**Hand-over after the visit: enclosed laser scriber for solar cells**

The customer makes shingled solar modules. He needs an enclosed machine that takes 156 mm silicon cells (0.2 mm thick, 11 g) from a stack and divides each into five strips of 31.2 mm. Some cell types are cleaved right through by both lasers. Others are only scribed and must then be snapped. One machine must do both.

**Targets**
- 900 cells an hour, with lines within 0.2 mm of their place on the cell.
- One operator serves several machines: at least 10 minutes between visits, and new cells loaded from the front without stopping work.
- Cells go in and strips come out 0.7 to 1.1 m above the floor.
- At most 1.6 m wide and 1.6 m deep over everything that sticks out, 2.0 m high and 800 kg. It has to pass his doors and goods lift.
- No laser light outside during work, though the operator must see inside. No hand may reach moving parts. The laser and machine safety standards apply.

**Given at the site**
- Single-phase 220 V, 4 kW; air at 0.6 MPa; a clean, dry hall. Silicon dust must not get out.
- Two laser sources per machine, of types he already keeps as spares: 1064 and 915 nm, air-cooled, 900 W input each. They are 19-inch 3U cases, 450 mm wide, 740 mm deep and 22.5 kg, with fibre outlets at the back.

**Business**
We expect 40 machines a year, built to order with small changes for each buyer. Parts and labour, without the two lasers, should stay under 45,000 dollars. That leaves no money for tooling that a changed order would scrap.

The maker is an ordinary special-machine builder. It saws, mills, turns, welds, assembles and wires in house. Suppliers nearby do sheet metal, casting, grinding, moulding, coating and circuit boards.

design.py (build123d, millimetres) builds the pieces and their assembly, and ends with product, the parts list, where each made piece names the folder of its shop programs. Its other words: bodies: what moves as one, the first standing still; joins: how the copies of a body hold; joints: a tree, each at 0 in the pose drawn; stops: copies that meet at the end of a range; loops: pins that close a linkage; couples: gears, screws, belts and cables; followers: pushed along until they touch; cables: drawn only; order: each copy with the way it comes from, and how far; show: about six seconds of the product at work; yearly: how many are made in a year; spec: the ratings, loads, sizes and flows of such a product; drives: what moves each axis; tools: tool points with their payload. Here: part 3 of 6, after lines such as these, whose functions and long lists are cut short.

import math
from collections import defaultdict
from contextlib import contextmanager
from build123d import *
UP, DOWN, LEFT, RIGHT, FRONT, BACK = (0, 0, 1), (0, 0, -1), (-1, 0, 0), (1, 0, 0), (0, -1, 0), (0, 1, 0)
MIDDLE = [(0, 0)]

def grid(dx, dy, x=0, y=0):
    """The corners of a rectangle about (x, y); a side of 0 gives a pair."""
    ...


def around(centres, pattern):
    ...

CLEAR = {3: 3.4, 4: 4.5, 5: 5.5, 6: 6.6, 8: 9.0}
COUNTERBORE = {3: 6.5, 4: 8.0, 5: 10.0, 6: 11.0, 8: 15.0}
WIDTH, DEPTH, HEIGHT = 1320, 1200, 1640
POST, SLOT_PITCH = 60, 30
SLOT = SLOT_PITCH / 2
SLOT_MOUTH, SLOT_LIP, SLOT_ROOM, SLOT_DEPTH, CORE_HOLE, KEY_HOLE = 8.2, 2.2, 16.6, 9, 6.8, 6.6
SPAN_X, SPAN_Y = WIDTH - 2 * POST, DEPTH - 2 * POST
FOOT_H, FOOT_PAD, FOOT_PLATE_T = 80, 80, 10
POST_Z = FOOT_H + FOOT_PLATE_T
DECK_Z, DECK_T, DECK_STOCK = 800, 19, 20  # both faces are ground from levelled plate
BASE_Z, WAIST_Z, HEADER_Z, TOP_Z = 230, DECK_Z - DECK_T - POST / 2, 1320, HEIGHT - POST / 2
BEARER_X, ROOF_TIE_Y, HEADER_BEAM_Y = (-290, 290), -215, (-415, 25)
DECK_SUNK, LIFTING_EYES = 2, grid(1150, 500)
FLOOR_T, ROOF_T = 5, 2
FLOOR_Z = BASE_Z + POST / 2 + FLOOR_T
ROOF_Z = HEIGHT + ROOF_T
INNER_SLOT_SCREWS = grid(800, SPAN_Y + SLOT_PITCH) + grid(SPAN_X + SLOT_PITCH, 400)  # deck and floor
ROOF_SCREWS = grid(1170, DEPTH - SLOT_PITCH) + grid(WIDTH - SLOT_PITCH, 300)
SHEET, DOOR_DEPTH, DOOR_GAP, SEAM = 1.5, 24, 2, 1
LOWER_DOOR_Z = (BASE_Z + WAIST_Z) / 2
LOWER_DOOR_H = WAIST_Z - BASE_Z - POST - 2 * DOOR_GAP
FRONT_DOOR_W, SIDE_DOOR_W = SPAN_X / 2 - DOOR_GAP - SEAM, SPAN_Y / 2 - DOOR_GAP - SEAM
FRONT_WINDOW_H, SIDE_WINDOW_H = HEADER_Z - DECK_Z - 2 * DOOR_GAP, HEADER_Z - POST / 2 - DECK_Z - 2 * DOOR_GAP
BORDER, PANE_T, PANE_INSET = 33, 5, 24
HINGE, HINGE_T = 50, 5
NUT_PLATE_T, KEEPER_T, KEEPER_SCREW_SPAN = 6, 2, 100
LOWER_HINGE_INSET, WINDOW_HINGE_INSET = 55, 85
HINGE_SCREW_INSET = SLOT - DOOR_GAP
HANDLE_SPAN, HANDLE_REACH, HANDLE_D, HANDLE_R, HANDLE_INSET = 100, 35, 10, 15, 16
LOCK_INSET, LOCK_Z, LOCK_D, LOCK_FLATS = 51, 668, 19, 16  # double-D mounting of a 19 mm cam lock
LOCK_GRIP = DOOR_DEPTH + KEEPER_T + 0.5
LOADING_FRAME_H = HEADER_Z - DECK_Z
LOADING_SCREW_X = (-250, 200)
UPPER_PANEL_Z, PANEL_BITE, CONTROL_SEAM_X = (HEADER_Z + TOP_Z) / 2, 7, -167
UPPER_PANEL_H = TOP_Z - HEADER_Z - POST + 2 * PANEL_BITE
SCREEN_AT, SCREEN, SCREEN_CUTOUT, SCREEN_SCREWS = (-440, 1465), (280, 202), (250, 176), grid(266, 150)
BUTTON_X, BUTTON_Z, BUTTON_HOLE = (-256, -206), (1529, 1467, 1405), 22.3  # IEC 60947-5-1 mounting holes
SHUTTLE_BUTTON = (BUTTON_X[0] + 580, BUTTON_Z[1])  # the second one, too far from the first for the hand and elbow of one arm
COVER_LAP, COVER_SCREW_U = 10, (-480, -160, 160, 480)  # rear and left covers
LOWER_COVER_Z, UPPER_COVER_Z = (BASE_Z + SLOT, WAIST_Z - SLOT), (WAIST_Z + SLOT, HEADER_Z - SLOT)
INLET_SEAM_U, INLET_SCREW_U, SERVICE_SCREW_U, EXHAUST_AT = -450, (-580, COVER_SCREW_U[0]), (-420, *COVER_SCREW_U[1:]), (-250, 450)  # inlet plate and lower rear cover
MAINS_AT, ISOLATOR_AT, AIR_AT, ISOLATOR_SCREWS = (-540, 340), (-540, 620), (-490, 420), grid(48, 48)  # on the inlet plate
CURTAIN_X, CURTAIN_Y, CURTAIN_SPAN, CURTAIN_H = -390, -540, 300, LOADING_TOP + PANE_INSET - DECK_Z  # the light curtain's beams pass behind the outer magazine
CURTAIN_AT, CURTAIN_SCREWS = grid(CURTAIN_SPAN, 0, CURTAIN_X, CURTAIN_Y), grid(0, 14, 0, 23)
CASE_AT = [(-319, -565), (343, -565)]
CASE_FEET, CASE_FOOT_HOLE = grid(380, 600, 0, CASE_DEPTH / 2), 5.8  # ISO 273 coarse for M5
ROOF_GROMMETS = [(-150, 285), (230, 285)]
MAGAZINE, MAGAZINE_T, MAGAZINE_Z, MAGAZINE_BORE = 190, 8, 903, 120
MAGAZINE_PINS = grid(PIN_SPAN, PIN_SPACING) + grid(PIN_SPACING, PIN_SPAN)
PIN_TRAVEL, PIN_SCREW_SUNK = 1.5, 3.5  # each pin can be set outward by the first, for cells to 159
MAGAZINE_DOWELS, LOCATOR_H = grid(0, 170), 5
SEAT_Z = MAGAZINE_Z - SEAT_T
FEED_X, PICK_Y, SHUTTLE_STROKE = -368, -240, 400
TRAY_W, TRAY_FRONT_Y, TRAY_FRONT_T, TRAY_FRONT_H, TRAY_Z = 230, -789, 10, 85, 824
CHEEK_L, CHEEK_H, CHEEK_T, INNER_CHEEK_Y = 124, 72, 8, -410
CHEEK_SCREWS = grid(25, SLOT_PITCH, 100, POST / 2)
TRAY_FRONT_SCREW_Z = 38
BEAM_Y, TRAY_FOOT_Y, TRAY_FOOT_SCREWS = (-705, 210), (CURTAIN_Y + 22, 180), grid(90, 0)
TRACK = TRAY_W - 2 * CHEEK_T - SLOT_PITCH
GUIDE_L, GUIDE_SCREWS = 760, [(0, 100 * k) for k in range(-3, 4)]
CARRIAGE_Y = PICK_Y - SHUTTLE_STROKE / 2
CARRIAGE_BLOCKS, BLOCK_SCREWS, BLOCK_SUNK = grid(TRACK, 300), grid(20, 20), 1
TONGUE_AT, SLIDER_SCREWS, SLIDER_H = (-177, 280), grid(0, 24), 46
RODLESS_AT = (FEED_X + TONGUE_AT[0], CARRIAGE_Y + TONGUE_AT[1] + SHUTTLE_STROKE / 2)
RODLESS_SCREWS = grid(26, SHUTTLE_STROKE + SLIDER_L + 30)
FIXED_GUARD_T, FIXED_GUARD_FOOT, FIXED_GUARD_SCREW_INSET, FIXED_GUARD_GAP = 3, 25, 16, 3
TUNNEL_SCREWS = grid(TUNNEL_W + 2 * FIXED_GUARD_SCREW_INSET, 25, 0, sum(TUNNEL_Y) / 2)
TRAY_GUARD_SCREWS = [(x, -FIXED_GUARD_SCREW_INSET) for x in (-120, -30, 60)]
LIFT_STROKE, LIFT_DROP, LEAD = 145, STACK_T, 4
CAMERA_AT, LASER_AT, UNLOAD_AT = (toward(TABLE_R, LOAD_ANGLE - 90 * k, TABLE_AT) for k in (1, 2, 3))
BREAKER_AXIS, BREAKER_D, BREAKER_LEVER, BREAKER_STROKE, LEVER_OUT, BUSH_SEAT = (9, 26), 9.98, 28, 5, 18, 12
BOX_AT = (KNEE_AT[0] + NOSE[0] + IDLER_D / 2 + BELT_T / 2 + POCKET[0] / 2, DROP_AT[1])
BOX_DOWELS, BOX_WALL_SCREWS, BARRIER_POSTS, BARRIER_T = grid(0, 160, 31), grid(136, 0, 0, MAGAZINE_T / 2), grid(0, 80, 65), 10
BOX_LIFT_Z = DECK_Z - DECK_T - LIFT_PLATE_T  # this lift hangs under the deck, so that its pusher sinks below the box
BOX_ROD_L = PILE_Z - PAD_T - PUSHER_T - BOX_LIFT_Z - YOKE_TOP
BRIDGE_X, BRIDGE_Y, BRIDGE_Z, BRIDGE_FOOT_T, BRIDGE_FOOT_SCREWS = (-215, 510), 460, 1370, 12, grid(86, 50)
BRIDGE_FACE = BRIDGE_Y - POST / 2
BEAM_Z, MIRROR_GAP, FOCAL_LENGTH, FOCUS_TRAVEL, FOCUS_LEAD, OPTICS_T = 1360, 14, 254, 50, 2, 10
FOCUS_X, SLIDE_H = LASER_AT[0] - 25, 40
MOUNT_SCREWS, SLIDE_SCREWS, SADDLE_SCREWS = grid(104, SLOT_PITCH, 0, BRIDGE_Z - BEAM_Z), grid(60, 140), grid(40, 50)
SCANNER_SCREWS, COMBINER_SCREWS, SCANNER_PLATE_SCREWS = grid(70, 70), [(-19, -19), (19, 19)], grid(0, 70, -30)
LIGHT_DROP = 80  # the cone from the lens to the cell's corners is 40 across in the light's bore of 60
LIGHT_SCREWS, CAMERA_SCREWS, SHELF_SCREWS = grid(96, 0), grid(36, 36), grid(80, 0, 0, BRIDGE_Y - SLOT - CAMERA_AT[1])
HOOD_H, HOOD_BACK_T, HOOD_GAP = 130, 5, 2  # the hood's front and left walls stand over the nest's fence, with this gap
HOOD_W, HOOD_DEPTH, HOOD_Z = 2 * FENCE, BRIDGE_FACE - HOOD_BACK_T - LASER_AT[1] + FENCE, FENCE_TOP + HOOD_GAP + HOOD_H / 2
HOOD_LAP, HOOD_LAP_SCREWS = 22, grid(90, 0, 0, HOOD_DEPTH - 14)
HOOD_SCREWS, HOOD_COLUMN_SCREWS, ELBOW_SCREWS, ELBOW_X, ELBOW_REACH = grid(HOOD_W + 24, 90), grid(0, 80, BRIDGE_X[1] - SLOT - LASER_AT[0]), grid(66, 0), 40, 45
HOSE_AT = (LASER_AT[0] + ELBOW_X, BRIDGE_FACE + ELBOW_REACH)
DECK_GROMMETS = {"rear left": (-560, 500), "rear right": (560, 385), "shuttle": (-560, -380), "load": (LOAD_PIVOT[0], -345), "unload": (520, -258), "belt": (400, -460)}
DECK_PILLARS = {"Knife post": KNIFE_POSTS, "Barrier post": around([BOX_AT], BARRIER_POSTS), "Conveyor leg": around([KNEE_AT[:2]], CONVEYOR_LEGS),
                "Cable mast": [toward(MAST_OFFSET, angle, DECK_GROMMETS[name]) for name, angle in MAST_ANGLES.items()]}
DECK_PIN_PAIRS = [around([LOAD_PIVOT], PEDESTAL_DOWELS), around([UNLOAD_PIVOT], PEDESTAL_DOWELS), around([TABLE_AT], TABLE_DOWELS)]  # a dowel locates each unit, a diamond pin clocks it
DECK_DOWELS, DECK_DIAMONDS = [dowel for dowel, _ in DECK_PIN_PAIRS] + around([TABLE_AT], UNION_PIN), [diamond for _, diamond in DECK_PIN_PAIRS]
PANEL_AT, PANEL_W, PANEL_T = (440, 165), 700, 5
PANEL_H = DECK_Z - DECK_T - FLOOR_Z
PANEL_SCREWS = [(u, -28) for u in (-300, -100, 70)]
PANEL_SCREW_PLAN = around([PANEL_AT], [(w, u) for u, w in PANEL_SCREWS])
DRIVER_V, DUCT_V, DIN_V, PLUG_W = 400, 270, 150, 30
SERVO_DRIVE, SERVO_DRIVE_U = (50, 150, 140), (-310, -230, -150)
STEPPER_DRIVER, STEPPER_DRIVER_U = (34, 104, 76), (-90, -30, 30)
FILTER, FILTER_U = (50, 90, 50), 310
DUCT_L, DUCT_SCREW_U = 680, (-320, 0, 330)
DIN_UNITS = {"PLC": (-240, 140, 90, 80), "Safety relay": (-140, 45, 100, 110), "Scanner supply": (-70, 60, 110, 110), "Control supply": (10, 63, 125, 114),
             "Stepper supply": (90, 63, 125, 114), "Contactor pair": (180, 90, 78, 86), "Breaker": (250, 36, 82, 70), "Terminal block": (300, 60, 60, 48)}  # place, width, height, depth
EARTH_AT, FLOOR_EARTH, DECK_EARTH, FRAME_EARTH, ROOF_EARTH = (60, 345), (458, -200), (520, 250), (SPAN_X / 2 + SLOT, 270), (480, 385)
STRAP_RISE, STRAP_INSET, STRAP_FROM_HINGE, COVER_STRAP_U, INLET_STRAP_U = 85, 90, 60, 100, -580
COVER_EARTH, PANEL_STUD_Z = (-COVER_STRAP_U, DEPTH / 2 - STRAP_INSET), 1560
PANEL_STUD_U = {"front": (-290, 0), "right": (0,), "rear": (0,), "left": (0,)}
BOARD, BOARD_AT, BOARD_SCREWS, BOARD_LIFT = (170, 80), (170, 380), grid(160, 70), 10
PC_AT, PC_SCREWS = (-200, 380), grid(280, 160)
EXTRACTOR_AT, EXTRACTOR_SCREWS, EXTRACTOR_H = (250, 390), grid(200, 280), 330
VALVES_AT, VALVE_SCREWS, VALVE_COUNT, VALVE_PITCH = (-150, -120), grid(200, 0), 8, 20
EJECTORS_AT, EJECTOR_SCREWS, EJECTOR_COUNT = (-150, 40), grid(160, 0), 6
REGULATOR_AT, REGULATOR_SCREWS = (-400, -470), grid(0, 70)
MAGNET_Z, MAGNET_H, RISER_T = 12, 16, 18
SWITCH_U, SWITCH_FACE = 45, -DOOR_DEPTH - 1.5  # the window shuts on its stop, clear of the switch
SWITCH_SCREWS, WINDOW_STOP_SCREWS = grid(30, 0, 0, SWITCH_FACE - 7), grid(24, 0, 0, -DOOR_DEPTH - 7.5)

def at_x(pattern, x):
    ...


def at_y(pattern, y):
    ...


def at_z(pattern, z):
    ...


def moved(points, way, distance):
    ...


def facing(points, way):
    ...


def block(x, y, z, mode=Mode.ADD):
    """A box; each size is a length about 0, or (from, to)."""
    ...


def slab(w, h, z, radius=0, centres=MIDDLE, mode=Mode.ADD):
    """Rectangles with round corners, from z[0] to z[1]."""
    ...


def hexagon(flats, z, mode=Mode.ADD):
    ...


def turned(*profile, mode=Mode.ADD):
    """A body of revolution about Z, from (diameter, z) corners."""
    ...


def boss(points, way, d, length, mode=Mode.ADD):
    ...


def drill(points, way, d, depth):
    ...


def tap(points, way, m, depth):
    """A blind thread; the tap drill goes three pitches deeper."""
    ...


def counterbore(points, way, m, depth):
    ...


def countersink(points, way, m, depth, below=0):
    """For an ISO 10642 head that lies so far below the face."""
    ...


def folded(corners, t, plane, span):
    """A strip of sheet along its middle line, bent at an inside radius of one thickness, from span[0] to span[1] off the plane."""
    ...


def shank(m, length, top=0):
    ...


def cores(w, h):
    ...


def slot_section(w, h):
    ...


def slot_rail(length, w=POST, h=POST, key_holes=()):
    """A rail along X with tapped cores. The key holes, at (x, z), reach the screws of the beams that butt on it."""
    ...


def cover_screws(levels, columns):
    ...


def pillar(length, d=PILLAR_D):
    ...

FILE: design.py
def make_pencil_barrel():
    with BuildPart() as barrel:
        turned((0, 76), (19, 76), (19, 62), (17, 62), (17, 14), (19, 14), (19, 0), (10, 0), (10, -10), (5.06, -10), (5.06, 40 - BREAKER_STROKE), (16, 40 - BREAKER_STROKE), (16, 50), (0, 50))
        boss([(8, 0, 7), (8, 0, 69)], RIGHT, 8, 12)
    return barrel.part


def make_pencil_rod():
    with BuildPart() as rod:
        turned((0, 50), (15.94, 50), (15.94, 40), (5, 40), (5, -36), (0, -36))
    return rod.part


def make_clevis():
    with BuildPart() as clevis:
        block(10, 15, (-5, 22))
        block(10, 8.4, (-5, 10), Mode.SUBTRACT)
        drill([(0, -7.5, 0)], BACK, 4.03, 15)
        drill(at_z(MIDDLE, 22), DOWN, 5, 12)
    return clevis.part


# ---------------------------------------------------------------- Bridge, optics and hood

def make_bridge_column():
    length = BRIDGE_Z + POST / 2 - DECK_Z - BRIDGE_FOOT_T
    with BuildPart() as column:
        extrude(slot_section(POST, POST), length)
        drill(at_z(cores(POST, POST), 0), UP, 8, 24)
        drill(at_x(around([(0, length - POST / 2)], cores(POST, POST)), POST / 2), LEFT, KEY_HOLE, POST)
    return column.part


def make_bridge_beam():
    return slot_rail(BRIDGE_X[1] - BRIDGE_X[0] - POST)


def make_bridge_foot():
    with BuildPart() as foot:
        slab(110, 76, (0, BRIDGE_FOOT_T), 5)
        countersink(at_z(cores(POST, POST), 0), UP, 8, BRIDGE_FOOT_T)
        drill(at_z(BRIDGE_FOOT_SCREWS, 0), UP, CLEAR[8], BRIDGE_FOOT_T)
    return foot.part


def make_focus_mount():
    with BuildPart() as plate:
        slab(124, 164, (0, OPTICS_T), 5)
        drill(at_z(MOUNT_SCREWS, 0), UP, CLEAR[6], OPTICS_T)
        drill(at_z(SLIDE_SCREWS, 0), UP, 5, OPTICS_T)
    return plate.part


def make_slide_base():
    half = FOCUS_TRAVEL / 2 + 35
    with BuildPart() as base:
        block(80, 2 * half + 40, (0, 34))
        block(80, 2 * half, (8, 34), Mode.SUBTRACT)
        boss(at_y(grid(50, 0, 0, 21), -half), BACK, 10, 2 * half)
        drill([(0, -half - 20, 21)], BACK, 10.06, 2 * half + 40)
        drill(at_z(SLIDE_SCREWS, 0), UP, CLEAR[5], 34)
        drill(at_z(SLIDE_SCREWS, 11), UP, COUNTERBORE[5], 34)
    return base.part


def make_slide_saddle():
    with BuildPart() as saddle:
        block(80, 70, (9, SLIDE_H))
        drill(at_y(grid(50, 0, 0, 21) + [(0, 21)], -35), BACK, 10.06, 70)
        drill(at_z(SADDLE_SCREWS, SLIDE_H), DOWN, 5, 12)
    return saddle.part


def make_slide_spindle():
    end = FOCUS_TRAVEL / 2 + 55.05
    with BuildPart() as spindle:
        turned((0, -end - 6), (18, -end - 6), (18, -end), (10, -end), (10, end), (18, end), (18, end + 12), (40, end + 14), (40, end + 26), (0, end + 26))
    return spindle.part


def make_saddle_plate():
    with BuildPart() as plate:
        slab(88, 100, (0, OPTICS_T), 3)
        drill(at_z(SADDLE_SCREWS, 0), UP, CLEAR[5], OPTICS_T)
        counterbore(at_z(SCANNER_PLATE_SCREWS, 0), UP, 5, OPTICS_T)
    return plate.part


def make_scanner_plate():
    """Its origin is on the beam; +X points to the saddle."""
    reach = BRIDGE_FACE - 2 * OPTICS_T - SLIDE_H - LASER_AT[1] - MIRROR_GAP
    with BuildPart() as plate:
        block((-50, reach), 100, (0, OPTICS_T))
        drill(at_z(MIDDLE, 0), UP, 20, OPTICS_T)
        drill(at_z(SCANNER_SCREWS, 0), UP, CLEAR[5], OPTICS_T)
        drill(at_z(COMBINER_SCREWS, 0), UP, 4, OPTICS_T)
        tap([(reach, y, OPTICS_T / 2) for _, y in SCANNER_PLATE_SCREWS], LEFT, 5, 14)
    return plate.part


def make_scan_head():
    """The origin is on the first mirror; the beam enters along +X and leaves downward."""
    with BuildPart() as head:
        slab(100, 114, (-45, 50), 4, [(0, -11)])
        boss(at_z(MIDDLE, 50), UP, 28, 30)
        boss([(50, -MIRROR_GAP, 0)], RIGHT, 28, 30)
        block((-40, -20), (-55, -25), (50, 60))
        block(44, (-38, 20), (-45, 22), Mode.SUBTRACT)
        drill([(0, 0, 0)], LEFT, 14, 50)
        drill([(0, -MIRROR_GAP, -45)], UP, 85, 8)
        for start, way in (((0, 0, 0), UP), ((0, -MIRROR_GAP, 0), RIGHT)):
            drill([start], way, 5.06, 72)
            drill(moved([start], way, 29.95), way, 12.4, 35.1)
        drill(at_x(SCANNER_SCREWS, -50), RIGHT, 5, 12)
    return head.part


def make_scan_mirror():
    with BuildPart() as mirror_on_rotor:
        turned((0, 8), (5, 8), (5, 30), (12, 30), (12, 65), (5, 65), (5, 71), (0, 71))
        block(14, 1.5, 18)
    return mirror_on_rotor.part


def make_field_lens():
    with BuildPart() as lens:
        turned((70, 7), (85, 7), (85, 0), (90, 0), (90, -12), (96, -16), (96, -45), (80, -45), (80, -40), (70, -40))
    return lens.part


def make_lens_glass():
    with BuildPart() as glass:
        boss(at_z(MIDDLE, -40), UP, 70, 40)
    return glass.part


def make_combiner():
    with BuildPart() as cube:
        block(52, 52, (0, 52))
        drill(at_z(MIDDLE, 0), UP, 22, 52)
        drill([(0, 0, 26)], BACK, 22, 26)
        drill(at_z([(-x, y) for x, y in COMBINER_SCREWS], 0), UP, CLEAR[4], 52)
    return cube.part


def make_beam_expander():
    with BuildPart() as barrel:
        turned((16, -7), (22, -7), (22, 0), (36, 0), (36, 30), (32, 34), (32, 70), (22, 70), (22, 60), (16, 60))
    return barrel.part


def make_collimator():
    with BuildPart() as barrel:
        turned((0, -7), (22, -7), (22, 0), (34, 0), (34, 70), (16, 80), (10, 110), (0, 110))
    return barrel.part


def make_camera_shelf():
    reach = BRIDGE_Y + POST / 2 - CAMERA_AT[1]
    with BuildPart() as shelf:
        slab(124, reach + 30, (0, OPTICS_T), 5, [(0, reach / 2 - 15)])
        drill(at_z(MIDDLE, 0), UP, 36, OPTICS_T)
        drill(at_z(CAMERA_SCREWS, 0), UP, CLEAR[4], OPTICS_T)
        drill(at_z(LIGHT_SCREWS + SHELF_SCREWS, 0), UP, CLEAR[6], OPTICS_T)
    return shelf.part


def make_camera():
    with BuildPart() as camera:
        slab(46, 46, (0, 55), 3)
        turned((0, 0), (28, 0), (28, -14), (34, -16), (34, -52), (28, -52), (26, -48), (0, -48))
        block(16, 14, (55, 65))
        drill(at_z(CAMERA_SCREWS, 0), UP, 4, 8)
    return camera.part


def make_light_pillar():
    return pillar(LIGHT_DROP)


def make_ring_light():
    with BuildPart() as light:
        turned((60, 0), (130, 0), (130, -24), (120, -24), (60, -14))
        drill(at_z(LIGHT_SCREWS, 0), DOWN, CLEAR[6], 24)
        drill(at_z(LIGHT_SCREWS, -10), DOWN, COUNTERBORE[6], 14)
    return light.part


def make_hood():
    """The left and front walls, with a lap for the right one."""
    half, front, foot = (HOOD_W - SHEET) / 2, HOOD_DEPTH - SHEET / 2, SHEET / 2
    with BuildPart() as hood:
        folded([(-half - HOOD_LAP, foot), (-half, foot), (-half, front), (half - SHEET, front), (half - SHEET, front - HOOD_LAP)], SHEET, Plane.XZ, (-HOOD_H / 2, HOOD_H / 2))
        drill(at_z(HOOD_SCREWS, 0), UP, CLEAR[4], SHEET)
        drill(at_x(HOOD_LAP_SCREWS, HOOD_W / 2), LEFT, CLEAR[4], 2 * SHEET)
    return hood.part


def make_hood_side():
    half, foot = (HOOD_W - SHEET) / 2, SHEET / 2
    with BuildPart() as side:
        folded([(half, HOOD_DEPTH - 2 * SHEET), (half, foot), (half + HOOD_LAP, foot)], SHEET, Plane.XZ, (-HOOD_H / 2, HOOD_H / 2))
        drill(at_z(HOOD_SCREWS, 0), UP, CLEAR[4], SHEET)
        drill(at_x(HOOD_LAP_SCREWS, HOOD_W / 2), LEFT, CLEAR[4], SHEET)
    return side.part


def make_hood_back():
    with BuildPart() as back:
        slab(HOOD_W + 136, HOOD_H, (0, HOOD_BACK_T), 3, [(45, 0)])
        drill([(ELBOW_X, 0, 0)], UP, 46, HOOD_BACK_T)
        drill(at_z(HOOD_SCREWS + around([(ELBOW_X, 0)], ELBOW_SCREWS), 0), UP, 4, HOOD_BACK_T)
        drill(at_z(HOOD_COLUMN_SCREWS, 0), UP, CLEAR[6], HOOD_BACK_T)
    return back.part


def make_hose_elbow():
    with BuildPart() as elbow:
        with BuildSketch(Plane.XY.offset(-5)) as bore:
            Circle(25)
            Circle(23, mode=Mode.SUBTRACT)
        revolve(axis=Axis((0, 5 - ELBOW_REACH, -5), LEFT), revolution_arc=90)
        slab(80, 56, (-5, 0), 10)
        drill(at_z(MIDDLE, 0), DOWN, 46, 5)
        drill(at_z(ELBOW_SCREWS, 0), DOWN, CLEAR[4], 5)
    return elbow.part


# ---------------------------------------------------------------- Lower bay

def unit_screws(u, size):
    return grid(0, size[1] + 14, u, DRIVER_V)


def panel_unit_screws():
    return [p for size, row in ((SERVO_DRIVE, SERVO_DRIVE_U), (STEPPER_DRIVER, STEPPER_DRIVER_U), (FILTER, [FILTER_U])) for u in row for p in unit_screws(u, size)]


def make_electrical_plate():
    skin = PANEL_T / 2
    with BuildPart() as plate:
        folded([(skin, -42), (skin, -skin), (PANEL_H - skin, -skin), (PANEL_H - skin, -42)], PANEL_T, Plane.YZ, (-PANEL_W / 2, PANEL_W / 2))
        drill(at_z(panel_unit_screws() + [(u, v) for u in DUCT_SCREW_U for v in (DUCT_V, DIN_V)], 0), DOWN, 4, PANEL_T)
        drill(at_z(around([BOARD_AT], BOARD_SCREWS), 0), DOWN, 3, PANEL_T)
        drill(at_z([EARTH_AT], 0), DOWN, 5, PANEL_T)
        drill(at_y(PANEL_SCREWS, 0), BACK, CLEAR[5], PANEL_T)
        drill(at_y(PANEL_SCREWS, PANEL_H), FRONT, 5, PANEL_T)
    return plate.part


def make_panel_unit(w, h, depth):
    """A drive or filter: mounting back, ribbed case, two keyed plugs beneath."""
    with BuildPart() as unit:
        slab(w, h + 26, (0, 3), 3)
        block(w, h, (3, depth))
        slab(w - 12, 3, (depth - 2, depth), 0, [(0, h / 2 - 10 - 7 * k) for k in range(4)], Mode.SUBTRACT)
        slab(12, 10, (PLUG_W - 10, PLUG_W + 10), 0, grid(20, 0, 0, -h / 2 - 5))
        drill(at_z(grid(0, h + 14), 0), UP, CLEAR[4], 3)
    return unit.part


def make_din_rail():
    with BuildPart() as rail:  # EN 60715, 35 x 7.5
        block(DUCT_L, 27, (0, 7.5))
        block(DUCT_L, 35, (6.5, 7.5))
        block(DUCT_L, 25, (1, 7.5), Mode.SUBTRACT)
        drill([(u, 0, 0) for u in DUCT_SCREW_U], UP, CLEAR[4], 1)
    return rail.part


def make_din_unit(name):
    _, w, h, depth = DIN_UNITS[name]
    with BuildPart() as unit:
        block(w, h, (3, depth - 14))
        block(w, h - 30, (depth - 14, depth))
        block(w, 34, (3, 7.5), Mode.SUBTRACT)
        block(w, 35, (6.5, 7.5), Mode.SUBTRACT)
    return unit.part


def make_wire_duct():
    with BuildPart() as duct:
        block(DUCT_L, 70, (0, 60))
        block(DUCT_L, 66, (2, 60), Mode.SUBTRACT)
        slab(12, 70, (12, 60), 0, [(u, 0) for u in range(-320, 321, 20)], Mode.SUBTRACT)
        drill([(u, 0, 0) for u in DUCT_SCREW_U], UP, CLEAR[4], 2)
    return duct.part


def make_sensor_board():
    with BuildPart() as board:
        slab(*BOARD, (0, 1.6))
        drill(at_z(BOARD_SCREWS, 0), UP, 3.2, 1.6)
    return board.part


def make_board_spacer():
    with BuildPart() as spacer:
        hexagon(5.5, (0, BOARD_LIFT))
        shank(3, 5)
        drill(at_z(MIDDLE, BOARD_LIFT), DOWN, 3, 7)
    return spacer.part


def make_earth_stud():
    with BuildPart() as stud:
        boss(at_z(MIDDLE, 0), UP, 11, 2)
        hexagon(8, (2, 5.5))
        shank(5, 6)
    return stud.part


def make_weld_stud():
    with BuildPart() as stud:
        turned((0, 0), (13, 0), (13, 2), (11, 2), (11, 3), (5, 3), (5, 12), (0, 12))
        hexagon(8, (3, 7))
    return stud.part


def floor_flange(screws):
    slab(*[max(2 * v + 20, 60) for v in screws[-1]], (0, 3), 4)
    drill(at_z(screws, 0), UP, CLEAR[5], 3)


def make_computer():
    with BuildPart() as computer:
        floor_flange(PC_SCREWS)
        block(260, 220, (3, 130))
        slab(6, 220, (118, 130), 0, [(x, 0) for x in range(-112, 113, 16)], Mode.SUBTRACT)
        slab(20, 10, (60, 80), 0, [(x, -115) for x in range(-100, 101, 40)])
    return computer.part


def make_extractor():
    inlet = [(HOSE_AT[0] - EXTRACTOR_AT[0], HOSE_AT[1] - EXTRACTOR_AT[1])]
    with BuildPart() as extractor:
        floor_flange(EXTRACTOR_SCREWS)
        slab(290, 256, (3, EXTRACTOR_H), 12)
        boss(at_z(inlet, EXTRACTOR_H), UP, 50, 30)
        drill(at_z(inlet, EXTRACTOR_H + 30), DOWN, 46, 60)
        drill([(0, 128, EXHAUST_AT[1] - FLOOR_Z)], FRONT, 170, 10)
    return extractor.part


def make_valve_bank(screws, count):
    """Valves or ejectors side by side on a manifold, their outlets on top."""
    row = [(VALVE_PITCH * (k - (count - 1) / 2), 0) for k in range(count)]
    with BuildPart() as bank:
        floor_flange(screws)
        block(VALVE_PITCH * count + 16, 70, (3, 32))
        slab(VALVE_PITCH - 2, 100, (32, 62), 2, row)
        boss(at_z(around(row, grid(0, 24)), 62), UP, 9, 10)
    return bank.part


def make_regulator():
    """Air flows toward +X: lockable hand valve, filter regulator, the ejectors' branch, solenoid exhaust valve."""
    level = AIR_AT[1] - FLOOR_Z
    with BuildPart() as regulator:
        floor_flange(REGULATOR_SCREWS)
        block(50, (24, 27), (3, level + 20))
        block((-67, 92), 50, (level - 20, level + 20))
        turned((0, level - 110), (26, level - 110), (42, level - 95), (42, level + 30), (34, level + 30), (34, level + 70), (0, level + 70))
        boss([(0, -25, level)], FRONT, 40, 20)
        slab(14, 44, (level + 20, level + 45), 4, [(-47, 0)])
        slab(30, 36, (level + 20, level + 65), 3, [(72, 0)])
    return regulator.part


# ---------------------------------------------------------------- Where each copy sits, in the order of assembly

PLACES, BODIES = defaultdict(list), defaultdict(list, frame=[])
JOINS, JOINTS, STOPS, COUPLES, LOOPS, FOLLOWERS, DRIVES, TOOLS, ORDER = [], [], [], [], [], [], [], [], []
SWING_UNITS, STRAPS = {}, []
HERE, FLIP = Location(), Rot(180, 0, 0)


def spots(pattern, z, turn=HERE):
    return [Pos(x, y, z) * turn for x, y in pattern]

def diamond_spot(pair, z, way=UP):
    """A diamond pin stands on the pair's second point, with its lands square to the line from the dowel or spigot on the first."""
    first, second = (Vector(*p) for p in at_z(pair, z))
    return Plane(second, second - first, way).location


class Station:
    """A frame of reference on one body. What is put in it gets its place, its body and its step of the order."""
    steps = [ORDER]

    def __init__(self, frame=HERE, body="frame"):
        self.frame, self.body = frame, body

    def at(self, place=HERE, body=None):
        return Station(self.frame * place, body or self.body)

    def point(self, p=(0, 0, 0)):
        return [round(v, 3) for v in (self.frame * Pos(*p)).position]

    def way(self, way):
        return [round(v, 6) for v in (self.frame * Pos(*way)).position - self.frame.position]

    def copy(self, piece, place=HERE):
        PLACES[piece].append(self.frame * place)
        BODIES[self.body].append(f"{piece}-{len(PLACES[piece])}")
        return BODIES[self.body][-1]

    def step(self, names, way=UP, travel=100, **words):
        self.steps[-1].append({"put": names, **(words or ({"from": self.way(way), "travel": travel} if self.steps[-1] else {}))})
        return names

    def put(self, piece, place=HERE, way=UP, travel=100):
        return self.step([self.copy(piece, place)], way, travel)[0]

    def put_all(self, piece, places, way=UP, travel=100):
        return self.step([self.copy(piece, place) for place in places], way, travel)

    def unit(self, *parts, way=UP, travel=100):
        """The parts of one bought unit: a piece, or (piece, the body that it moves with)."""
        return self.step([self.copy(p) if isinstance(p, str) else self.at(body=p[1]).copy(p[0]) for p in parts], way, travel)

    def screws(self, kind, m, length, points, way=UP, room=10):
        return self.put_all(f"{kind} screw M{m}x{length}", facing(points, way), way, length + room)

    @contextmanager
    def group(self, name, way=UP, travel=300):
        """What is put meanwhile is built aside, and goes in as one."""
        self.steps.append([])
        yield
        built = self.steps.pop()
        self.steps[-1].append({"group": name, "steps": built})
        self.step(["@" + name], way, travel)

    def joint(self, name, kind, axis, travel=None, at=(0, 0, 0), **words):
        """Hangs the body of that name on this one."""
        JOINTS.append({"name": name, "type": kind, "on": self.body, "moves": name, "at": self.point(at), "axis": self.way(axis), **({"range": list(travel)} if travel else {}), **words})
        return self.at(body=name)


def join(copies, other, how):
    JOINS.extend([copy, other, how] for copy in ([copies] if isinstance(copies, str) else copies))


def stop(joint, values, *between):
    STOPS.extend({"joint": joint, "at": value, "between": list(between)} for value in values)


def drive(joint, by, rated, peak, speed):
    DRIVES.append({"joint": joint, "by": by, "rated": rated, "peak": peak, "speed": speed, "brake": False})


WORLD = Station()
UPRIGHT, ALONG_Y = Rot(90, 0, 0), Rot(0, 0, 90)
WALLS = {name: WORLD.at(Rot(0, 0, turn) * Pos(0, -reach / 2) * UPRIGHT) for name, turn, reach in (("front", 0, DEPTH), ("right", 90, WIDTH), ("rear", 180, DEPTH), ("left", 270, WIDTH))}
WINDOW_WALLS = ("front", "right", "left")


def fit_rail(piece, place, length, w=POST, h=POST, nuts=(), way=UP, travel=HEIGHT):
    """A rail takes its slot nuts and end screws; the screws' heads then slide along the slots of its neighbours."""
    rail = WORLD.at(place)
    with WORLD.group(f"{piece.lower()} {len(PLACES[piece]) + 1}", way, travel):
        name = rail.put(piece)
        for nut, points, face in nuts:
            rail.put_all(nut, [Plane(p, RIGHT, face).location for p in points], RIGHT, length)
        for end in (LEFT, RIGHT):
            rail.screws("Button", 8, 20, at_x(cores(w, h), end[0] * (length / 2 + SLOT_LIP)), end)
    return name


def cover_nuts(z, columns=COVER_SCREW_U):
    return "Slot nut M5", [(-u, POST / 2, z) for u in columns], BACK


def plate_nuts(nut, screws, along, y):
    """Nuts in a rail's top slot for those screws that lie along X (0) or Y (1)."""
    row = screws[:4] if along == 0 else screws[4:]
    return nut, [(u, y, POST / 2) for u in sorted({p[along] for p in row})], UP


def keeper_nuts():
    return "Slot nut M5", at_z(grid(KEEPER_SCREW_SPAN, 0, 0, SLOT), -POST / 2), DOWN


RAIL_X, RAIL_Y = (WIDTH - POST) / 2, (DEPTH - POST) / 2


def fit_posts():
    for turn, (x, y) in zip((270, 180, 0, 90), grid(2 * RAIL_X, 2 * RAIL_Y)):
        corner = WORLD.at(Pos(x, y) * Rot(0, 0, turn))
        with corner.group(f"post {turn}"):
            corner.put("Post", Pos(0, 0, POST_Z))
            corner.put("Foot plate", Pos(0, 0, FOOT_H), DOWN)
            corner.screws("Flat", 8, 25, at_z(cores(POST, POST), FOOT_H), DOWN)
            with corner.group(f"foot {turn}", DOWN, 80):
                corner.put("Levelling foot")
                corner.put("Foot nut", Pos(0, 0, FOOT_H - 8))


def fit_rail_ring(long_rail, side_rail, z, extra):
    """The four rails of one level, each with nuts for the plate above it. They slide down the posts onto gauge sticks, and are tightened before anything is laid on them."""
    def nuts(wall, along, side):
        return [plate_nuts("Slot nut M6", INNER_SLOT_SCREWS, along, side * SLOT), *extra.get(wall, [])]
    return {"front": lambda **k: fit_rail(long_rail, Pos(0, -RAIL_Y, z), SPAN_X, nuts=nuts("front", 0, 1), **k),
            "rear": lambda **k: fit_rail(long_rail, Pos(0, RAIL_Y, z), SPAN_X, nuts=nuts("rear", 0, -1), **k),
            "right": lambda **k: fit_rail(side_rail, Pos(RAIL_X, 0, z) * ALONG_Y, SPAN_Y, nuts=nuts("right", 1, 1), **k),
            "left": lambda **k: fit_rail(side_rail, Pos(-RAIL_X, 0, z) * ALONG_Y, SPAN_Y, nuts=nuts("left", 1, -1), **k)}


def floor_earth_places():
    doors = [(side, hand * (SEAM + w - STRAP_FROM_HINGE)) for side, w in (("front", FRONT_DOOR_W), ("right", SIDE_DOOR_W)) for hand in (-1, 1)]
    return [FLOOR_EARTH] + [WALLS[side].point((u, 0, -STRAP_INSET))[:2] for side, u in doors + [("left", COVER_STRAP_U), ("rear", COVER_STRAP_U), ("rear", INLET_STRAP_U)]]


def fit_strap_stud(wall, body, sheet, u, inside, level=FLOOR_Z):
    join(wall.at(body=body).put("Weld stud", Pos(u, level + STRAP_RISE, inside) * FLIP, DOWN), sheet, "weld")
    STRAPS.append((wall, body, u, level))


def fit_base():
    rails = fit_rail_ring("Base rail", "Side base rail", BASE_Z, {"rear": [cover_nuts(SLOT, INLET_SCREW_U + SERVICE_SCREW_U)], "left": [cover_nuts(SLOT)]})
    with WORLD.group("base", UP, HEIGHT):
        fit_rail("Base rail", Pos(0, 0, BASE_Z), SPAN_X)
        for x, way in zip(BEARER_X, (LEFT, RIGHT)):
            for y in (-RAIL_Y / 2, RAIL_Y / 2):
                fit_rail("Floor bearer", Pos(x, y, BASE_Z + SLOT) * ALONG_Y, (SPAN_Y - POST) / 2, SLOT_PITCH, SLOT_PITCH, way=way)
        for wall, way in (("front", RIGHT), ("rear", RIGHT)):
            rails[wall](way=way)
        for wall in ("right", "left"):
            rails[wall](way=FRONT)
    WORLD.put("Floor", Pos(0, 0, FLOOR_Z - FLOOR_T), UP, HEIGHT)
    WORLD.screws("Button", 6, 12, at_z(INNER_SLOT_SCREWS, FLOOR_Z))
    WORLD.put_all("Earth stud", spots(floor_earth_places(), FLOOR_Z))


def fit_waist():
    earth_nut = "Slot nut M5", [(FRAME_EARTH[1], SLOT, -POST / 2)], DOWN
    rails = fit_rail_ring("Waist rail", "Side waist rail", WAIST_Z, {"front": [keeper_nuts()], "right": [keeper_nuts(), earth_nut],
                                                                     "rear": [cover_nuts(-SLOT, INLET_SCREW_U + SERVICE_SCREW_U), cover_nuts(SLOT)], "left": [cover_nuts(-SLOT)]})
    with WORLD.group("waist", UP, HEIGHT):
        fit_rail("Deck beam", Pos(0, 0, WAIST_Z) * ALONG_Y, SPAN_Y, SLOT_PITCH)
        rails["front"](way=RIGHT)
        rails["rear"](way=RIGHT)
    rails["right"]()
    rails["left"]()
    WORLD.put("Earth stud", Pos(*FRAME_EARTH, WAIST_Z - POST / 2) * FLIP, DOWN)
    with WORLD.group("deck", UP, HEIGHT):
        deck = WORLD.put("Deck", Pos(0, 0, DECK_Z - DECK_T))
        join(WORLD.put_all("Deck grommet", spots(DECK_GROMMETS.values(), DECK_Z)), deck, "snap")
        WORLD.put("Earth stud", Pos(*DECK_EARTH, DECK_Z - DECK_T) * FLIP, DOWN)
        for piece, places in DECK_PILLARS.items():
            WORLD.put_all(piece, spots(places, DECK_Z))
            WORLD.screws("Flat", 6, 35, at_z(places, DECK_Z - DECK_T), DOWN)
        WORLD.put("Earth stud", Pos(*COVER_EARTH, DECK_Z))
        join(WORLD.put_all("Dowel 6x20", spots(DECK_DOWELS, DECK_Z - 10)), deck, "press")
        join(WORLD.put_all("Diamond pin 6", [diamond_spot(pair, DECK_Z) for pair in DECK_PIN_PAIRS]), deck, "press")
        join(WORLD.put_all("Locating pin", spots(around([BOX_AT], BOX_DOWELS), DECK_Z)), deck, "press")
        fit_lift("output lift", (*BOX_AT, BOX_LIFT_Z), DOWN, "Box rod", BOX_ROD_L, "Box pusher")
    WORLD.screws("Flat", 6, 25, at_z(INNER_SLOT_SCREWS, DECK_Z - DECK_SUNK))


def fit_magazine(seat, name):
    with seat.group(name, UP, 200):
        base = seat.put("Magazine base", Pos(0, 0, MAGAZINE_Z))
        seat.put_all("Guide pin", spots(MAGAZINE_PINS, MAGAZINE_Z + MAGAZINE_T))
        seat.screws("Button", 5, 16, at_z(MAGAZINE_PINS, MAGAZINE_Z + PIN_SCREW_SUNK), DOWN)
    return base


def fit_fixed_guard(piece, screws):
    field = WORLD.at(Pos(CURTAIN_X, CURTAIN_Y, DECK_Z))
    field.put(piece, travel=300)
    field.screws("Button", 5, 10, at_z(screws, FIXED_GUARD_T))


def fit_tray():
    tray, beam_top = WORLD.at(Pos(FEED_X, 0)), TRAY_Z + POST
    shuttle = tray.joint("shuttle", "slide", BACK, (0, SHUTTLE_STROKE), (0, CARRIAGE_Y, beam_top), after={"feed lift": LIFT_DROP - LIFT_STROKE}).at(Pos(0, CARRIAGE_Y))
    cheek_y = TRAY_FRONT_Y + TRAY_FRONT_T
    fit_fixed_guard("Tray guard", TRAY_GUARD_SCREWS)
    with tray.group("tray"):
        tray.put_all("Tray foot", [Pos(0, y, DECK_Z) for y in TRAY_FOOT_Y])
        for side, out in ((-1, LEFT), (1, RIGHT)):
            x = side * TRACK / 2
            with tray.group(f"tray beam {side}"):
                tray.put("Tray beam", Pos(x, BEAM_Y[0], TRAY_Z + POST / 2) * ALONG_Y)
                tray.put_all("Slot nut M6", [Plane((x, y, TRAY_Z), BACK, DOWN).location for y in TRAY_FOOT_Y], BACK, DEPTH)
                tray.put("Rail nut strip", Plane((x, PICK_Y, beam_top), BACK, UP).location, BACK, DEPTH)
                for y, run in ((cheek_y, BACK), (INNER_CHEEK_Y, FRONT)):
                    screws = [(y + run[1] * u, TRAY_Z + v) for u, v in CHEEK_SCREWS]
                    middle = sum(u for u, _ in screws) / len(screws)
                    tray.put_all("Cheek slot nut", [Plane((x + side * SLOT, middle, z), BACK, out).location for _, z in screws[:2]], BACK, DEPTH)
                    tray.put("Tray cheek", Plane((side * (TRAY_W - CHEEK_T) / 2 - run[1] * CHEEK_T / 2, y, TRAY_Z), run, (run[1], 0, 0)).location, out)
                    tray.screws("Button", 4, 16, at_x(screws, side * TRAY_W / 2), out)
                tray.step([tray.copy("Guide rail", Pos(x, PICK_Y, beam_top)), *[shuttle.copy("Guide block", Pos(u, v, beam_top)) for u, v in CARRIAGE_BLOCKS if u == x]])
                tray.screws("Cap", 3, 10, at_z(around([(x, PICK_Y)], GUIDE_SCREWS), beam_top + 3.5))
            tray.screws("Cap", 6, 25, [(x, y, DECK_Z + 6.5) for y in TRAY_FOOT_Y], DOWN)
        tray.put("Tray front", Pos(0, cheek_y, TRAY_Z) * UPRIGHT, FRONT)
        tray.screws("Cap", 4, 16, at_y(grid(TRAY_W - CHEEK_T, 0, 0, TRAY_Z + TRAY_FRONT_SCREW_Z), TRAY_FRONT_Y + 4.5), FRONT)
    tray.screws("Cap", 6, 35, at_z(around([(0, y) for y in TRAY_FOOT_Y], TRAY_FOOT_SCREWS), TRAY_Z))

    cylinder = WORLD.step([WORLD.copy("Rodless barrel", Pos(*RODLESS_AT, DECK_Z)), shuttle.copy("Rodless slider", Pos(*TONGUE_AT, DECK_Z))])
    WORLD.screws("Cap", 5, 20, at_z(around([RODLESS_AT], RODLESS_SCREWS), DECK_Z + 10))
    stop("shuttle", (0, SHUTTLE_STROKE), *cylinder)
    drive("shuttle", cylinder, 100, 110, 200)  # 20 mm bore at 0.35 MPa, since hands reach the tray
    shuttle.put("Drive block", Pos(*TONGUE_AT, DECK_Z + SLIDER_H))
    carriage = shuttle.put("Carriage", Pos(0, 0, SEAT_Z))
    shuttle.screws("Flat", 3, 8, at_z(around(CARRIAGE_BLOCKS, BLOCK_SCREWS), MAGAZINE_Z - BLOCK_SUNK))
    shuttle.screws("Cap", 5, 65, at_z(around([TONGUE_AT], SLIDER_SCREWS), MAGAZINE_Z))
    join(shuttle.put_all("Locating pin", spots(around(grid(0, SHUTTLE_STROKE), MAGAZINE_DOWELS), MAGAZINE_Z)), carriage, "press")
    spare = fit_magazine(shuttle.at(Pos(0, -SHUTTLE_STROKE / 2)), "spare magazine")
    feed = fit_magazine(shuttle.at(Pos(0, SHUTTLE_STROKE / 2)), "feed magazine")
    join([spare, feed], carriage, "rests")
    join(shuttle.put("Stack pad", Pos(0, -SHUTTLE_STROKE / 2, MAGAZINE_Z + MAGAZINE_T)), spare, "rests")  # over the lift it rises like the other pad
    TOOLS.append({"on": carriage, "at": shuttle.point((0, 0, MAGAZINE_Z)), "payload_kg": 4.4})
    return feed


def fit_panel_stud(wall, panel, u):
    join(wall.put("Weld stud", Pos(u, PANEL_STUD_Z, -SLOT - SHEET / 2) * FLIP, DOWN), panel, "weld")


def fit_upper_panel(side, piece, u=0):
    wall = WALLS[side]
    with wall.group(f"{side} panel", BACK, 400):
        panel = wall.put(piece, Pos(u, UPPER_PANEL_Z, -SLOT - SHEET / 2))
        fit_panel_stud(wall, panel, PANEL_STUD_U[side][-1])
        if piece == "Front panel":
            button = wall.at(Pos(*SHUTTLE_BUTTON, SHEET / 2 - SLOT))
            button.unit("Button body", "Green button cap")
            button.put("Button nut", Pos(0, 0, -SHEET) * FLIP, DOWN, 60)
    return panel


def fit_control_panel(wall):
    face = wall.at(Pos(0, 0, SHEET / 2 - SLOT))
    with wall.group("control panel", BACK, 400):
        panel = face.put("Control panel", Pos(*SCREEN_AT, -SHEET))
        fit_panel_stud(wall, panel, PANEL_STUD_U["front"][0])
        face.at(Pos(*SCREEN_AT)).unit("Screen case", "Screen gasket", "Screen glass")
        face.screws("Button", 4, 6, at_z(around([SCREEN_AT], SCREEN_SCREWS), -SHEET), DOWN)
        places = [Pos(x, z) for z in BUTTON_Z for x in BUTTON_X]
        face.put("Key switch", places[3])
        for place, colour in zip(places[:3] + places[4:], ("Green", "Green", "Green", "Red")):
            face.at(place).unit("Button body", f"{colour} button cap")
        face.put("Stop legend ring", places[-1])
        face.at(places[-1] * Pos(0, 0, 1)).unit("Stop button body", "Mushroom cap")
        face.put_all("Button nut", [place * Pos(0, 0, -SHEET) * FLIP for place in places], DOWN, 60)
    return panel


def fit_top():
    window_x = -SEAM - FRONT_DOOR_W / 2
    headers = {"front": fit_rail("Front header", Pos(0, -RAIL_Y, HEADER_Z + SLOT), SPAN_X, h=SLOT_PITCH, nuts=[("Slot nut M5", [(window_x + x, -SLOT, -SLOT) for x in LOADING_SCREW_X], DOWN)]),
               "rear": fit_rail("Header rail", Pos(0, RAIL_Y, HEADER_Z), SPAN_X, nuts=[cover_nuts(-SLOT)])}
    with WORLD.group("side headers", UP, 400):
        headers["left"] = fit_rail("Side header", Pos(-RAIL_X, 0, HEADER_Z) * ALONG_Y, SPAN_Y)
        for y in HEADER_BEAM_Y:
            fit_rail("Header rail", Pos(0, y, HEADER_Z), SPAN_X, way=BACK)
        headers["right"] = fit_rail("Side header", Pos(RAIL_X, 0, HEADER_Z) * ALONG_Y, SPAN_Y, way=BACK)

    upper_strips = {}
    for name, wall in WALLS.items():
        strip, edge = "Long panel strip" if name in ("front", "rear") else "Short panel strip", UPPER_PANEL_H / 2 - PANEL_BITE
        slot = wall.at(Pos(0, UPPER_PANEL_Z, -SLOT))
        lower = slot.put(strip, Pos(0, -edge), BACK, 400)
        if name == "front":
            panels = [fit_control_panel(wall), fit_upper_panel(name, "Front panel", CONTROL_SEAM_X)]
        else:
            panels = [fit_upper_panel(name, "Rear panel" if name == "rear" else "Side panel")]
        upper_strips[name] = slot.put(strip, Pos(0, edge) * FLIP, BACK)
        join(lower, headers[name], "snap")
        for panel in panels:
            join([lower, upper_strips[name]], panel, "clamp")

    with WORLD.group("top frame"):
        fit_rail("Roof beam", Pos(0, 0, TOP_Z + SLOT) * ALONG_Y, DEPTH - POST, h=SLOT_PITCH)
        for side in (-1, 1):
            fit_rail("Roof tie", Pos(side * WIDTH / 4, ROOF_TIE_Y, TOP_Z + SLOT), SPAN_X / 2, h=SLOT_PITCH, way=FRONT)
        for name, side in (("left", -1), ("right", 1)):
            rail = fit_rail("Side top rail", Pos(side * (RAIL_X + SLOT), 0, TOP_Z) * ALONG_Y, SPAN_Y, SLOT_PITCH, nuts=[plate_nuts("Slot nut M5", ROOF_SCREWS, 1, 0)], way=FRONT)
            join(upper_strips[name], rail, "snap")
        for name, side in (("front", -1), ("rear", 1)):
            rail = fit_rail("Top rail", Pos(0, side * (RAIL_Y + SLOT), TOP_Z), SPAN_X, SLOT_PITCH, nuts=[plate_nuts("Slot nut M5", ROOF_SCREWS, 0, 0)], way=RIGHT)
            join(upper_strips[name], rail, "snap")


def fit_roof():
    with WORLD.group("roof"):
        roof = WORLD.put("Roof", Pos(0, 0, HEIGHT))
        join(WORLD.put("Weld stud", Pos(*ROOF_EARTH, HEIGHT) * FLIP, DOWN), roof, "weld")
        join(WORLD.put_all("Roof grommet", spots(ROOF_GROMMETS, ROOF_Z)), roof, "snap")
        for place in spots(CASE_AT, ROOF_Z):
            WORLD.at(place).unit("Laser case", "Laser display")
        WORLD.screws("Button", 5, 10, at_z(around(CASE_AT, CASE_FEET), HEIGHT), DOWN)
    WORLD.screws("Button", 5, 10, at_z(ROOF_SCREWS, ROOF_Z))


def door_station(wall, name, w, z, hand, **words):
    """The door's own frame, on its hinge."""
    return wall.joint(name, "hinge", (0, hand, 0), (0, 180), (hand * (SEAM + w + DOOR_GAP), z, HINGE_T), **words).at(Pos(hand * (SEAM + w / 2), z))


def hang_door(wall, name, w, h, z, inset, hand):
    for level in (z - h / 2 + inset, z + h / 2 - inset):
        hinge = wall.at(Pos(hand * (SEAM + w + DOOR_GAP), level) * Rot(0, 0, 90 - 90 * hand))
        leaf = hinge.at(body=name)
        hinge.put("Hinge slot nut", Pos(SLOT, 0) * ALONG_Y, (0, hand, 0), HEIGHT)
        leaves = hinge.unit("Hinge post leaf", ("Hinge door leaf", name))
        hinge.screws("Flat", 5, 12, at_z(grid(0, SLOT_PITCH, SLOT), HINGE_T))
        leaf.screws("Flat", 5, 12, at_z(grid(0, SLOT_PITCH, -SLOT), HINGE_T))
    stop(name, [180], *leaves)


def nut_plates(w, h, inset, hand):
    return spots(grid(0, h - 2 * inset, hand * (w / 2 - HINGE_SCREW_INSET)), -SHEET, FLIP)


def fit_lower_doors(side, w, kind):
    wall = WALLS[side]
    keeper = wall.put("Lock keeper", Pos(0, WAIST_Z - POST / 2))
    wall.screws("Button", 5, 10, at_y(grid(KEEPER_SCREW_SPAN, 0, 0, SLOT - POST), WAIST_Z - POST / 2 - KEEPER_T), FRONT, 50)
    for hand, which in ((-1, "left"), (1, "right")):
        name, lock_name = f"{which} {kind} door", f"{which} {kind} lock"
        switch = lower_switch_places()[side, hand]
        switch.put("Door switch", HERE, BACK, 30)
        switch.screws("Cap", 4, 25, at_y(SWITCH_SCREWS, 15), BACK)
        door = door_station(wall, name, w, LOWER_DOOR_Z, hand, after={lock_name: -90 * hand})
        pull = door.at(Pos(-hand * (w / 2 - LOCK_INSET), 0))
        lock = pull.at(Pos(0, LOCK_Z - LOWER_DOOR_Z))
        with door.group(name):
            leaf = door.put(name.capitalize())
            join(door.put_all("Nut plate", nut_plates(w, LOWER_DOOR_H, LOWER_HINGE_INSET, hand), DOWN), leaf, "weld")  # tack welds
            fit_strap_stud(wall, name, leaf, hand * (SEAM + w - STRAP_FROM_HINGE), -SHEET)
            catch = door.at(Pos(hand * (SWITCH_U - SEAM - w / 2), FLOOR_Z + MAGNET_Z - LOWER_DOOR_Z, -SHEET) * FLIP * ALONG_Y)
            join(catch.put("Magnet riser"), leaf, "weld")
            catch.put("Door magnet", Pos(0, 0, RISER_T))
            catch.screws("Cap", 5, 16, at_z(grid(0, SLOT_PITCH), RISER_T + MAGNET_H - 5.5))
            join(pull.unit("Pull bezel", "Pull cup")[0], leaf, "snap")
            barrel = lock.unit("Lock body", ("Lock plug", lock_name))
            lock.put("Lock nut", Pos(0, 0, -SHEET) * FLIP, DOWN)
        hang_door(wall, name, w, LOWER_DOOR_H, LOWER_DOOR_Z, LOWER_HINGE_INSET, hand)
        stop(name, [0], leaf, keeper)
        cam = lock.joint(lock_name, "hinge", UP, sorted((0, -90 * hand)), holds_by=barrel)  # its stops and detent lie inside the lock
        cam.put("Lock cam", HERE, DOWN, 42)  # fitted with the door swung open
        cam.screws("Button", 5, 10, at_z(MIDDLE, -LOCK_GRIP - 2), DOWN, 35)


def door_switch_places():
    """A catch behind the free edge of each window door."""
    return {(side, hand): WALLS[side].at(Pos(hand * SWITCH_U, DECK_Z)) for side, hand in (("front", 1), ("right", -1), ("right", 1), ("left", -1), ("left", 1))}


def lower_switch_places():
    """On the floor, behind the free edge of each lower door."""
    return {(side, hand): WALLS[side].at(Pos(hand * SWITCH_U, FLOOR_Z, NUT_PLATE_T - RISER_T)) for side in ("front", "right") for hand in (-1, 1)}


def fit_guard_sensors():
    """What stands on the deck behind the windows and the loading opening."""
    WORLD.put_all("Light curtain", spots(CURTAIN_AT, DECK_Z))
    WORLD.screws("Button", 4, 10, at_z(around(CURTAIN_AT, CURTAIN_SCREWS), DECK_Z + 3))
    fit_fixed_guard("Loading tunnel", TUNNEL_SCREWS)
    stops = {}
    for side in WINDOW_WALLS:
        stops[side] = WALLS[side].put("Window stop", Pos(0, DECK_Z), BACK, 30)
        WALLS[side].screws("Cap", 4, 25, at_y(WINDOW_STOP_SCREWS, DECK_Z + 15), BACK)
    for catch in door_switch_places().values():
        catch.put("Door switch", HERE, BACK, 30)
        catch.screws("Cap", 4, 25, at_y(SWITCH_SCREWS, 15), BACK)
    return stops


def fit_windows(stops):
    for side, hand in door_switch_places():
        kind, w, h = ("Front", FRONT_DOOR_W, FRONT_WINDOW_H) if side == "front" else ("Side", SIDE_DOOR_W, SIDE_WINDOW_H)
        name, z = "front window" if side == "front" else f"{side} window {1 if hand < 0 else 2}", DECK_Z + DOOR_GAP + h / 2
        door = door_station(WALLS[side], name, w, z, hand).at(Rot(0, 0, 90 - 90 * hand))
        with door.group(name):
            frame = door.put(f"{kind} window frame")
            join(door.put_all("Nut plate", nut_plates(w, h, WINDOW_HINGE_INSET, 1), DOWN), frame, "weld")  # tack welds
            catch = door.at(Pos(SWITCH_U - SEAM - w / 2, hand * (DECK_Z + MAGNET_Z - z), -SHEET) * FLIP * ALONG_Y)
            join(catch.put("Nut plate"), frame, "weld")
            join(door.put(f"{kind} pane", Pos(0, 0, -SHEET - PANE_T), DOWN), frame, "glue")  # elastic glazing tape, its thickness left out
            catch.put("Door magnet", Pos(0, 0, NUT_PLATE_T))
            catch.screws("Cap", 5, 16, at_z(grid(0, SLOT_PITCH), NUT_PLATE_T + MAGNET_H - 5.5))
            door.put("Bow handle", Pos(HANDLE_INSET - w / 2, 0))
            door.screws("Button", 5, 10, at_z(grid(0, HANDLE_SPAN, HANDLE_INSET - w / 2), -SHEET), DOWN)
        hang_door(WALLS[side], name, w, h, z, WINDOW_HINGE_INSET, hand)
        stop(name, [0], frame, stops[side])


def fit_loading_window():
    window = WALLS["front"].at(Pos(-SEAM - FRONT_DOOR_W / 2, DECK_Z + LOADING_FRAME_H / 2))
    with window.group("loading window"):
        frame = window.put("Loading frame")
        join(window.put("Loading pane", Pos(0, 0, -SHEET - PANE_T), DOWN), frame, "glue")  # elastic glazing tape, its thickness left out
    for way, room in ((FRONT, 200), (BACK, 300)):  # the screws come in over the tunnel
        window.screws("Button", 5, 10, [(x, -way[1] * (LOADING_FRAME_H / 2 - SHEET), -SLOT) for x in LOADING_SCREW_X], way, room)


def fit_covers():
    for piece, side, levels, columns, strap_u, earth_z in (("Left cover", "left", LOWER_COVER_Z, COVER_SCREW_U, COVER_STRAP_U, FLOOR_Z),
                                                           ("Upper rear cover", "rear", UPPER_COVER_Z, COVER_SCREW_U, COVER_STRAP_U, DECK_Z),
                                                           ("Inlet plate", "rear", LOWER_COVER_Z, INLET_SCREW_U, INLET_STRAP_U, FLOOR_Z),
                                                           ("Lower rear cover", "rear", LOWER_COVER_Z, SERVICE_SCREW_U, COVER_STRAP_U, FLOOR_Z)):
        wall = WALLS[side]
        with wall.group(piece.lower()):
            sheet = wall.put(piece, Pos(0, levels[0]))
            fit_strap_stud(wall, "frame", sheet, strap_u, 0, earth_z)
            if piece == "Inlet plate":
                for part, place in (("Mains gland", MAINS_AT), ("Air inlet", AIR_AT)):
                    wall.put(part, Pos(*place, SHEET))
                    wall.put("Gland nut", Pos(*place) * FLIP, DOWN)
                wall.put("Isolator", Pos(*ISOLATOR_AT, SHEET))
                wall.screws("Button", 4, 8, at_z(around([ISOLATOR_AT], ISOLATOR_SCREWS), 0), DOWN)
        wall.at(Pos(0, levels[0])).screws("Button", 5, 10, at_z(cover_screws(levels, columns), SHEET))


def fit_bay():
    for piece, place, screws in (("Computer", PC_AT, PC_SCREWS), ("Extractor", EXTRACTOR_AT, EXTRACTOR_SCREWS), ("Valve island", VALVES_AT, VALVE_SCREWS),
                                 ("Ejector bank", EJECTORS_AT, EJECTOR_SCREWS), ("Regulator", REGULATOR_AT, REGULATOR_SCREWS)):
        WORLD.put(piece, Pos(*place, FLOOR_Z))
        WORLD.screws("Button", 5, 8, at_z(around([place], screws), FLOOR_Z + 3))
    with PANEL.group("electrics", BACK, HEIGHT):
        PANEL.put("Electrical plate")
        for piece, row in (("Servo drive", SERVO_DRIVE_U), ("Stepper driver", STEPPER_DRIVER_U), ("Mains filter", [FILTER_U])):
            PANEL.put_all(piece, [Pos(u, DRIVER_V) for u in row])
        PANEL.screws("Button", 4, 8, at_z(panel_unit_screws(), 3))
        PANEL.put("Earth stud", Pos(*EARTH_AT))
        PANEL.put("Wire duct", Pos(0, DUCT_V))
        rail = PANEL.put("DIN rail", Pos(0, DIN_V))
        PANEL.screws("Button", 4, 6, [(u, v, w) for u in DUCT_SCREW_U for v, w in ((DUCT_V, 2), (DIN_V, 1))])
        for piece, (u, *_) in DIN_UNITS.items():
            join(PANEL.put(piece, Pos(u, DIN_V)), rail, "snap")
        PANEL.put_all("Board spacer", spots(around([BOARD_AT], BOARD_SCREWS), 0))
        PANEL.put("Sensor board", Pos(*BOARD_AT, BOARD_LIFT))
        PANEL.screws("Cap", 3, 6, at_z(around([BOARD_AT], BOARD_SCREWS), BOARD_LIFT + 1.6))
    WORLD.screws("Button", 5, 10, at_z(PANEL_SCREW_PLAN, FLOOR_Z + PANEL_T))
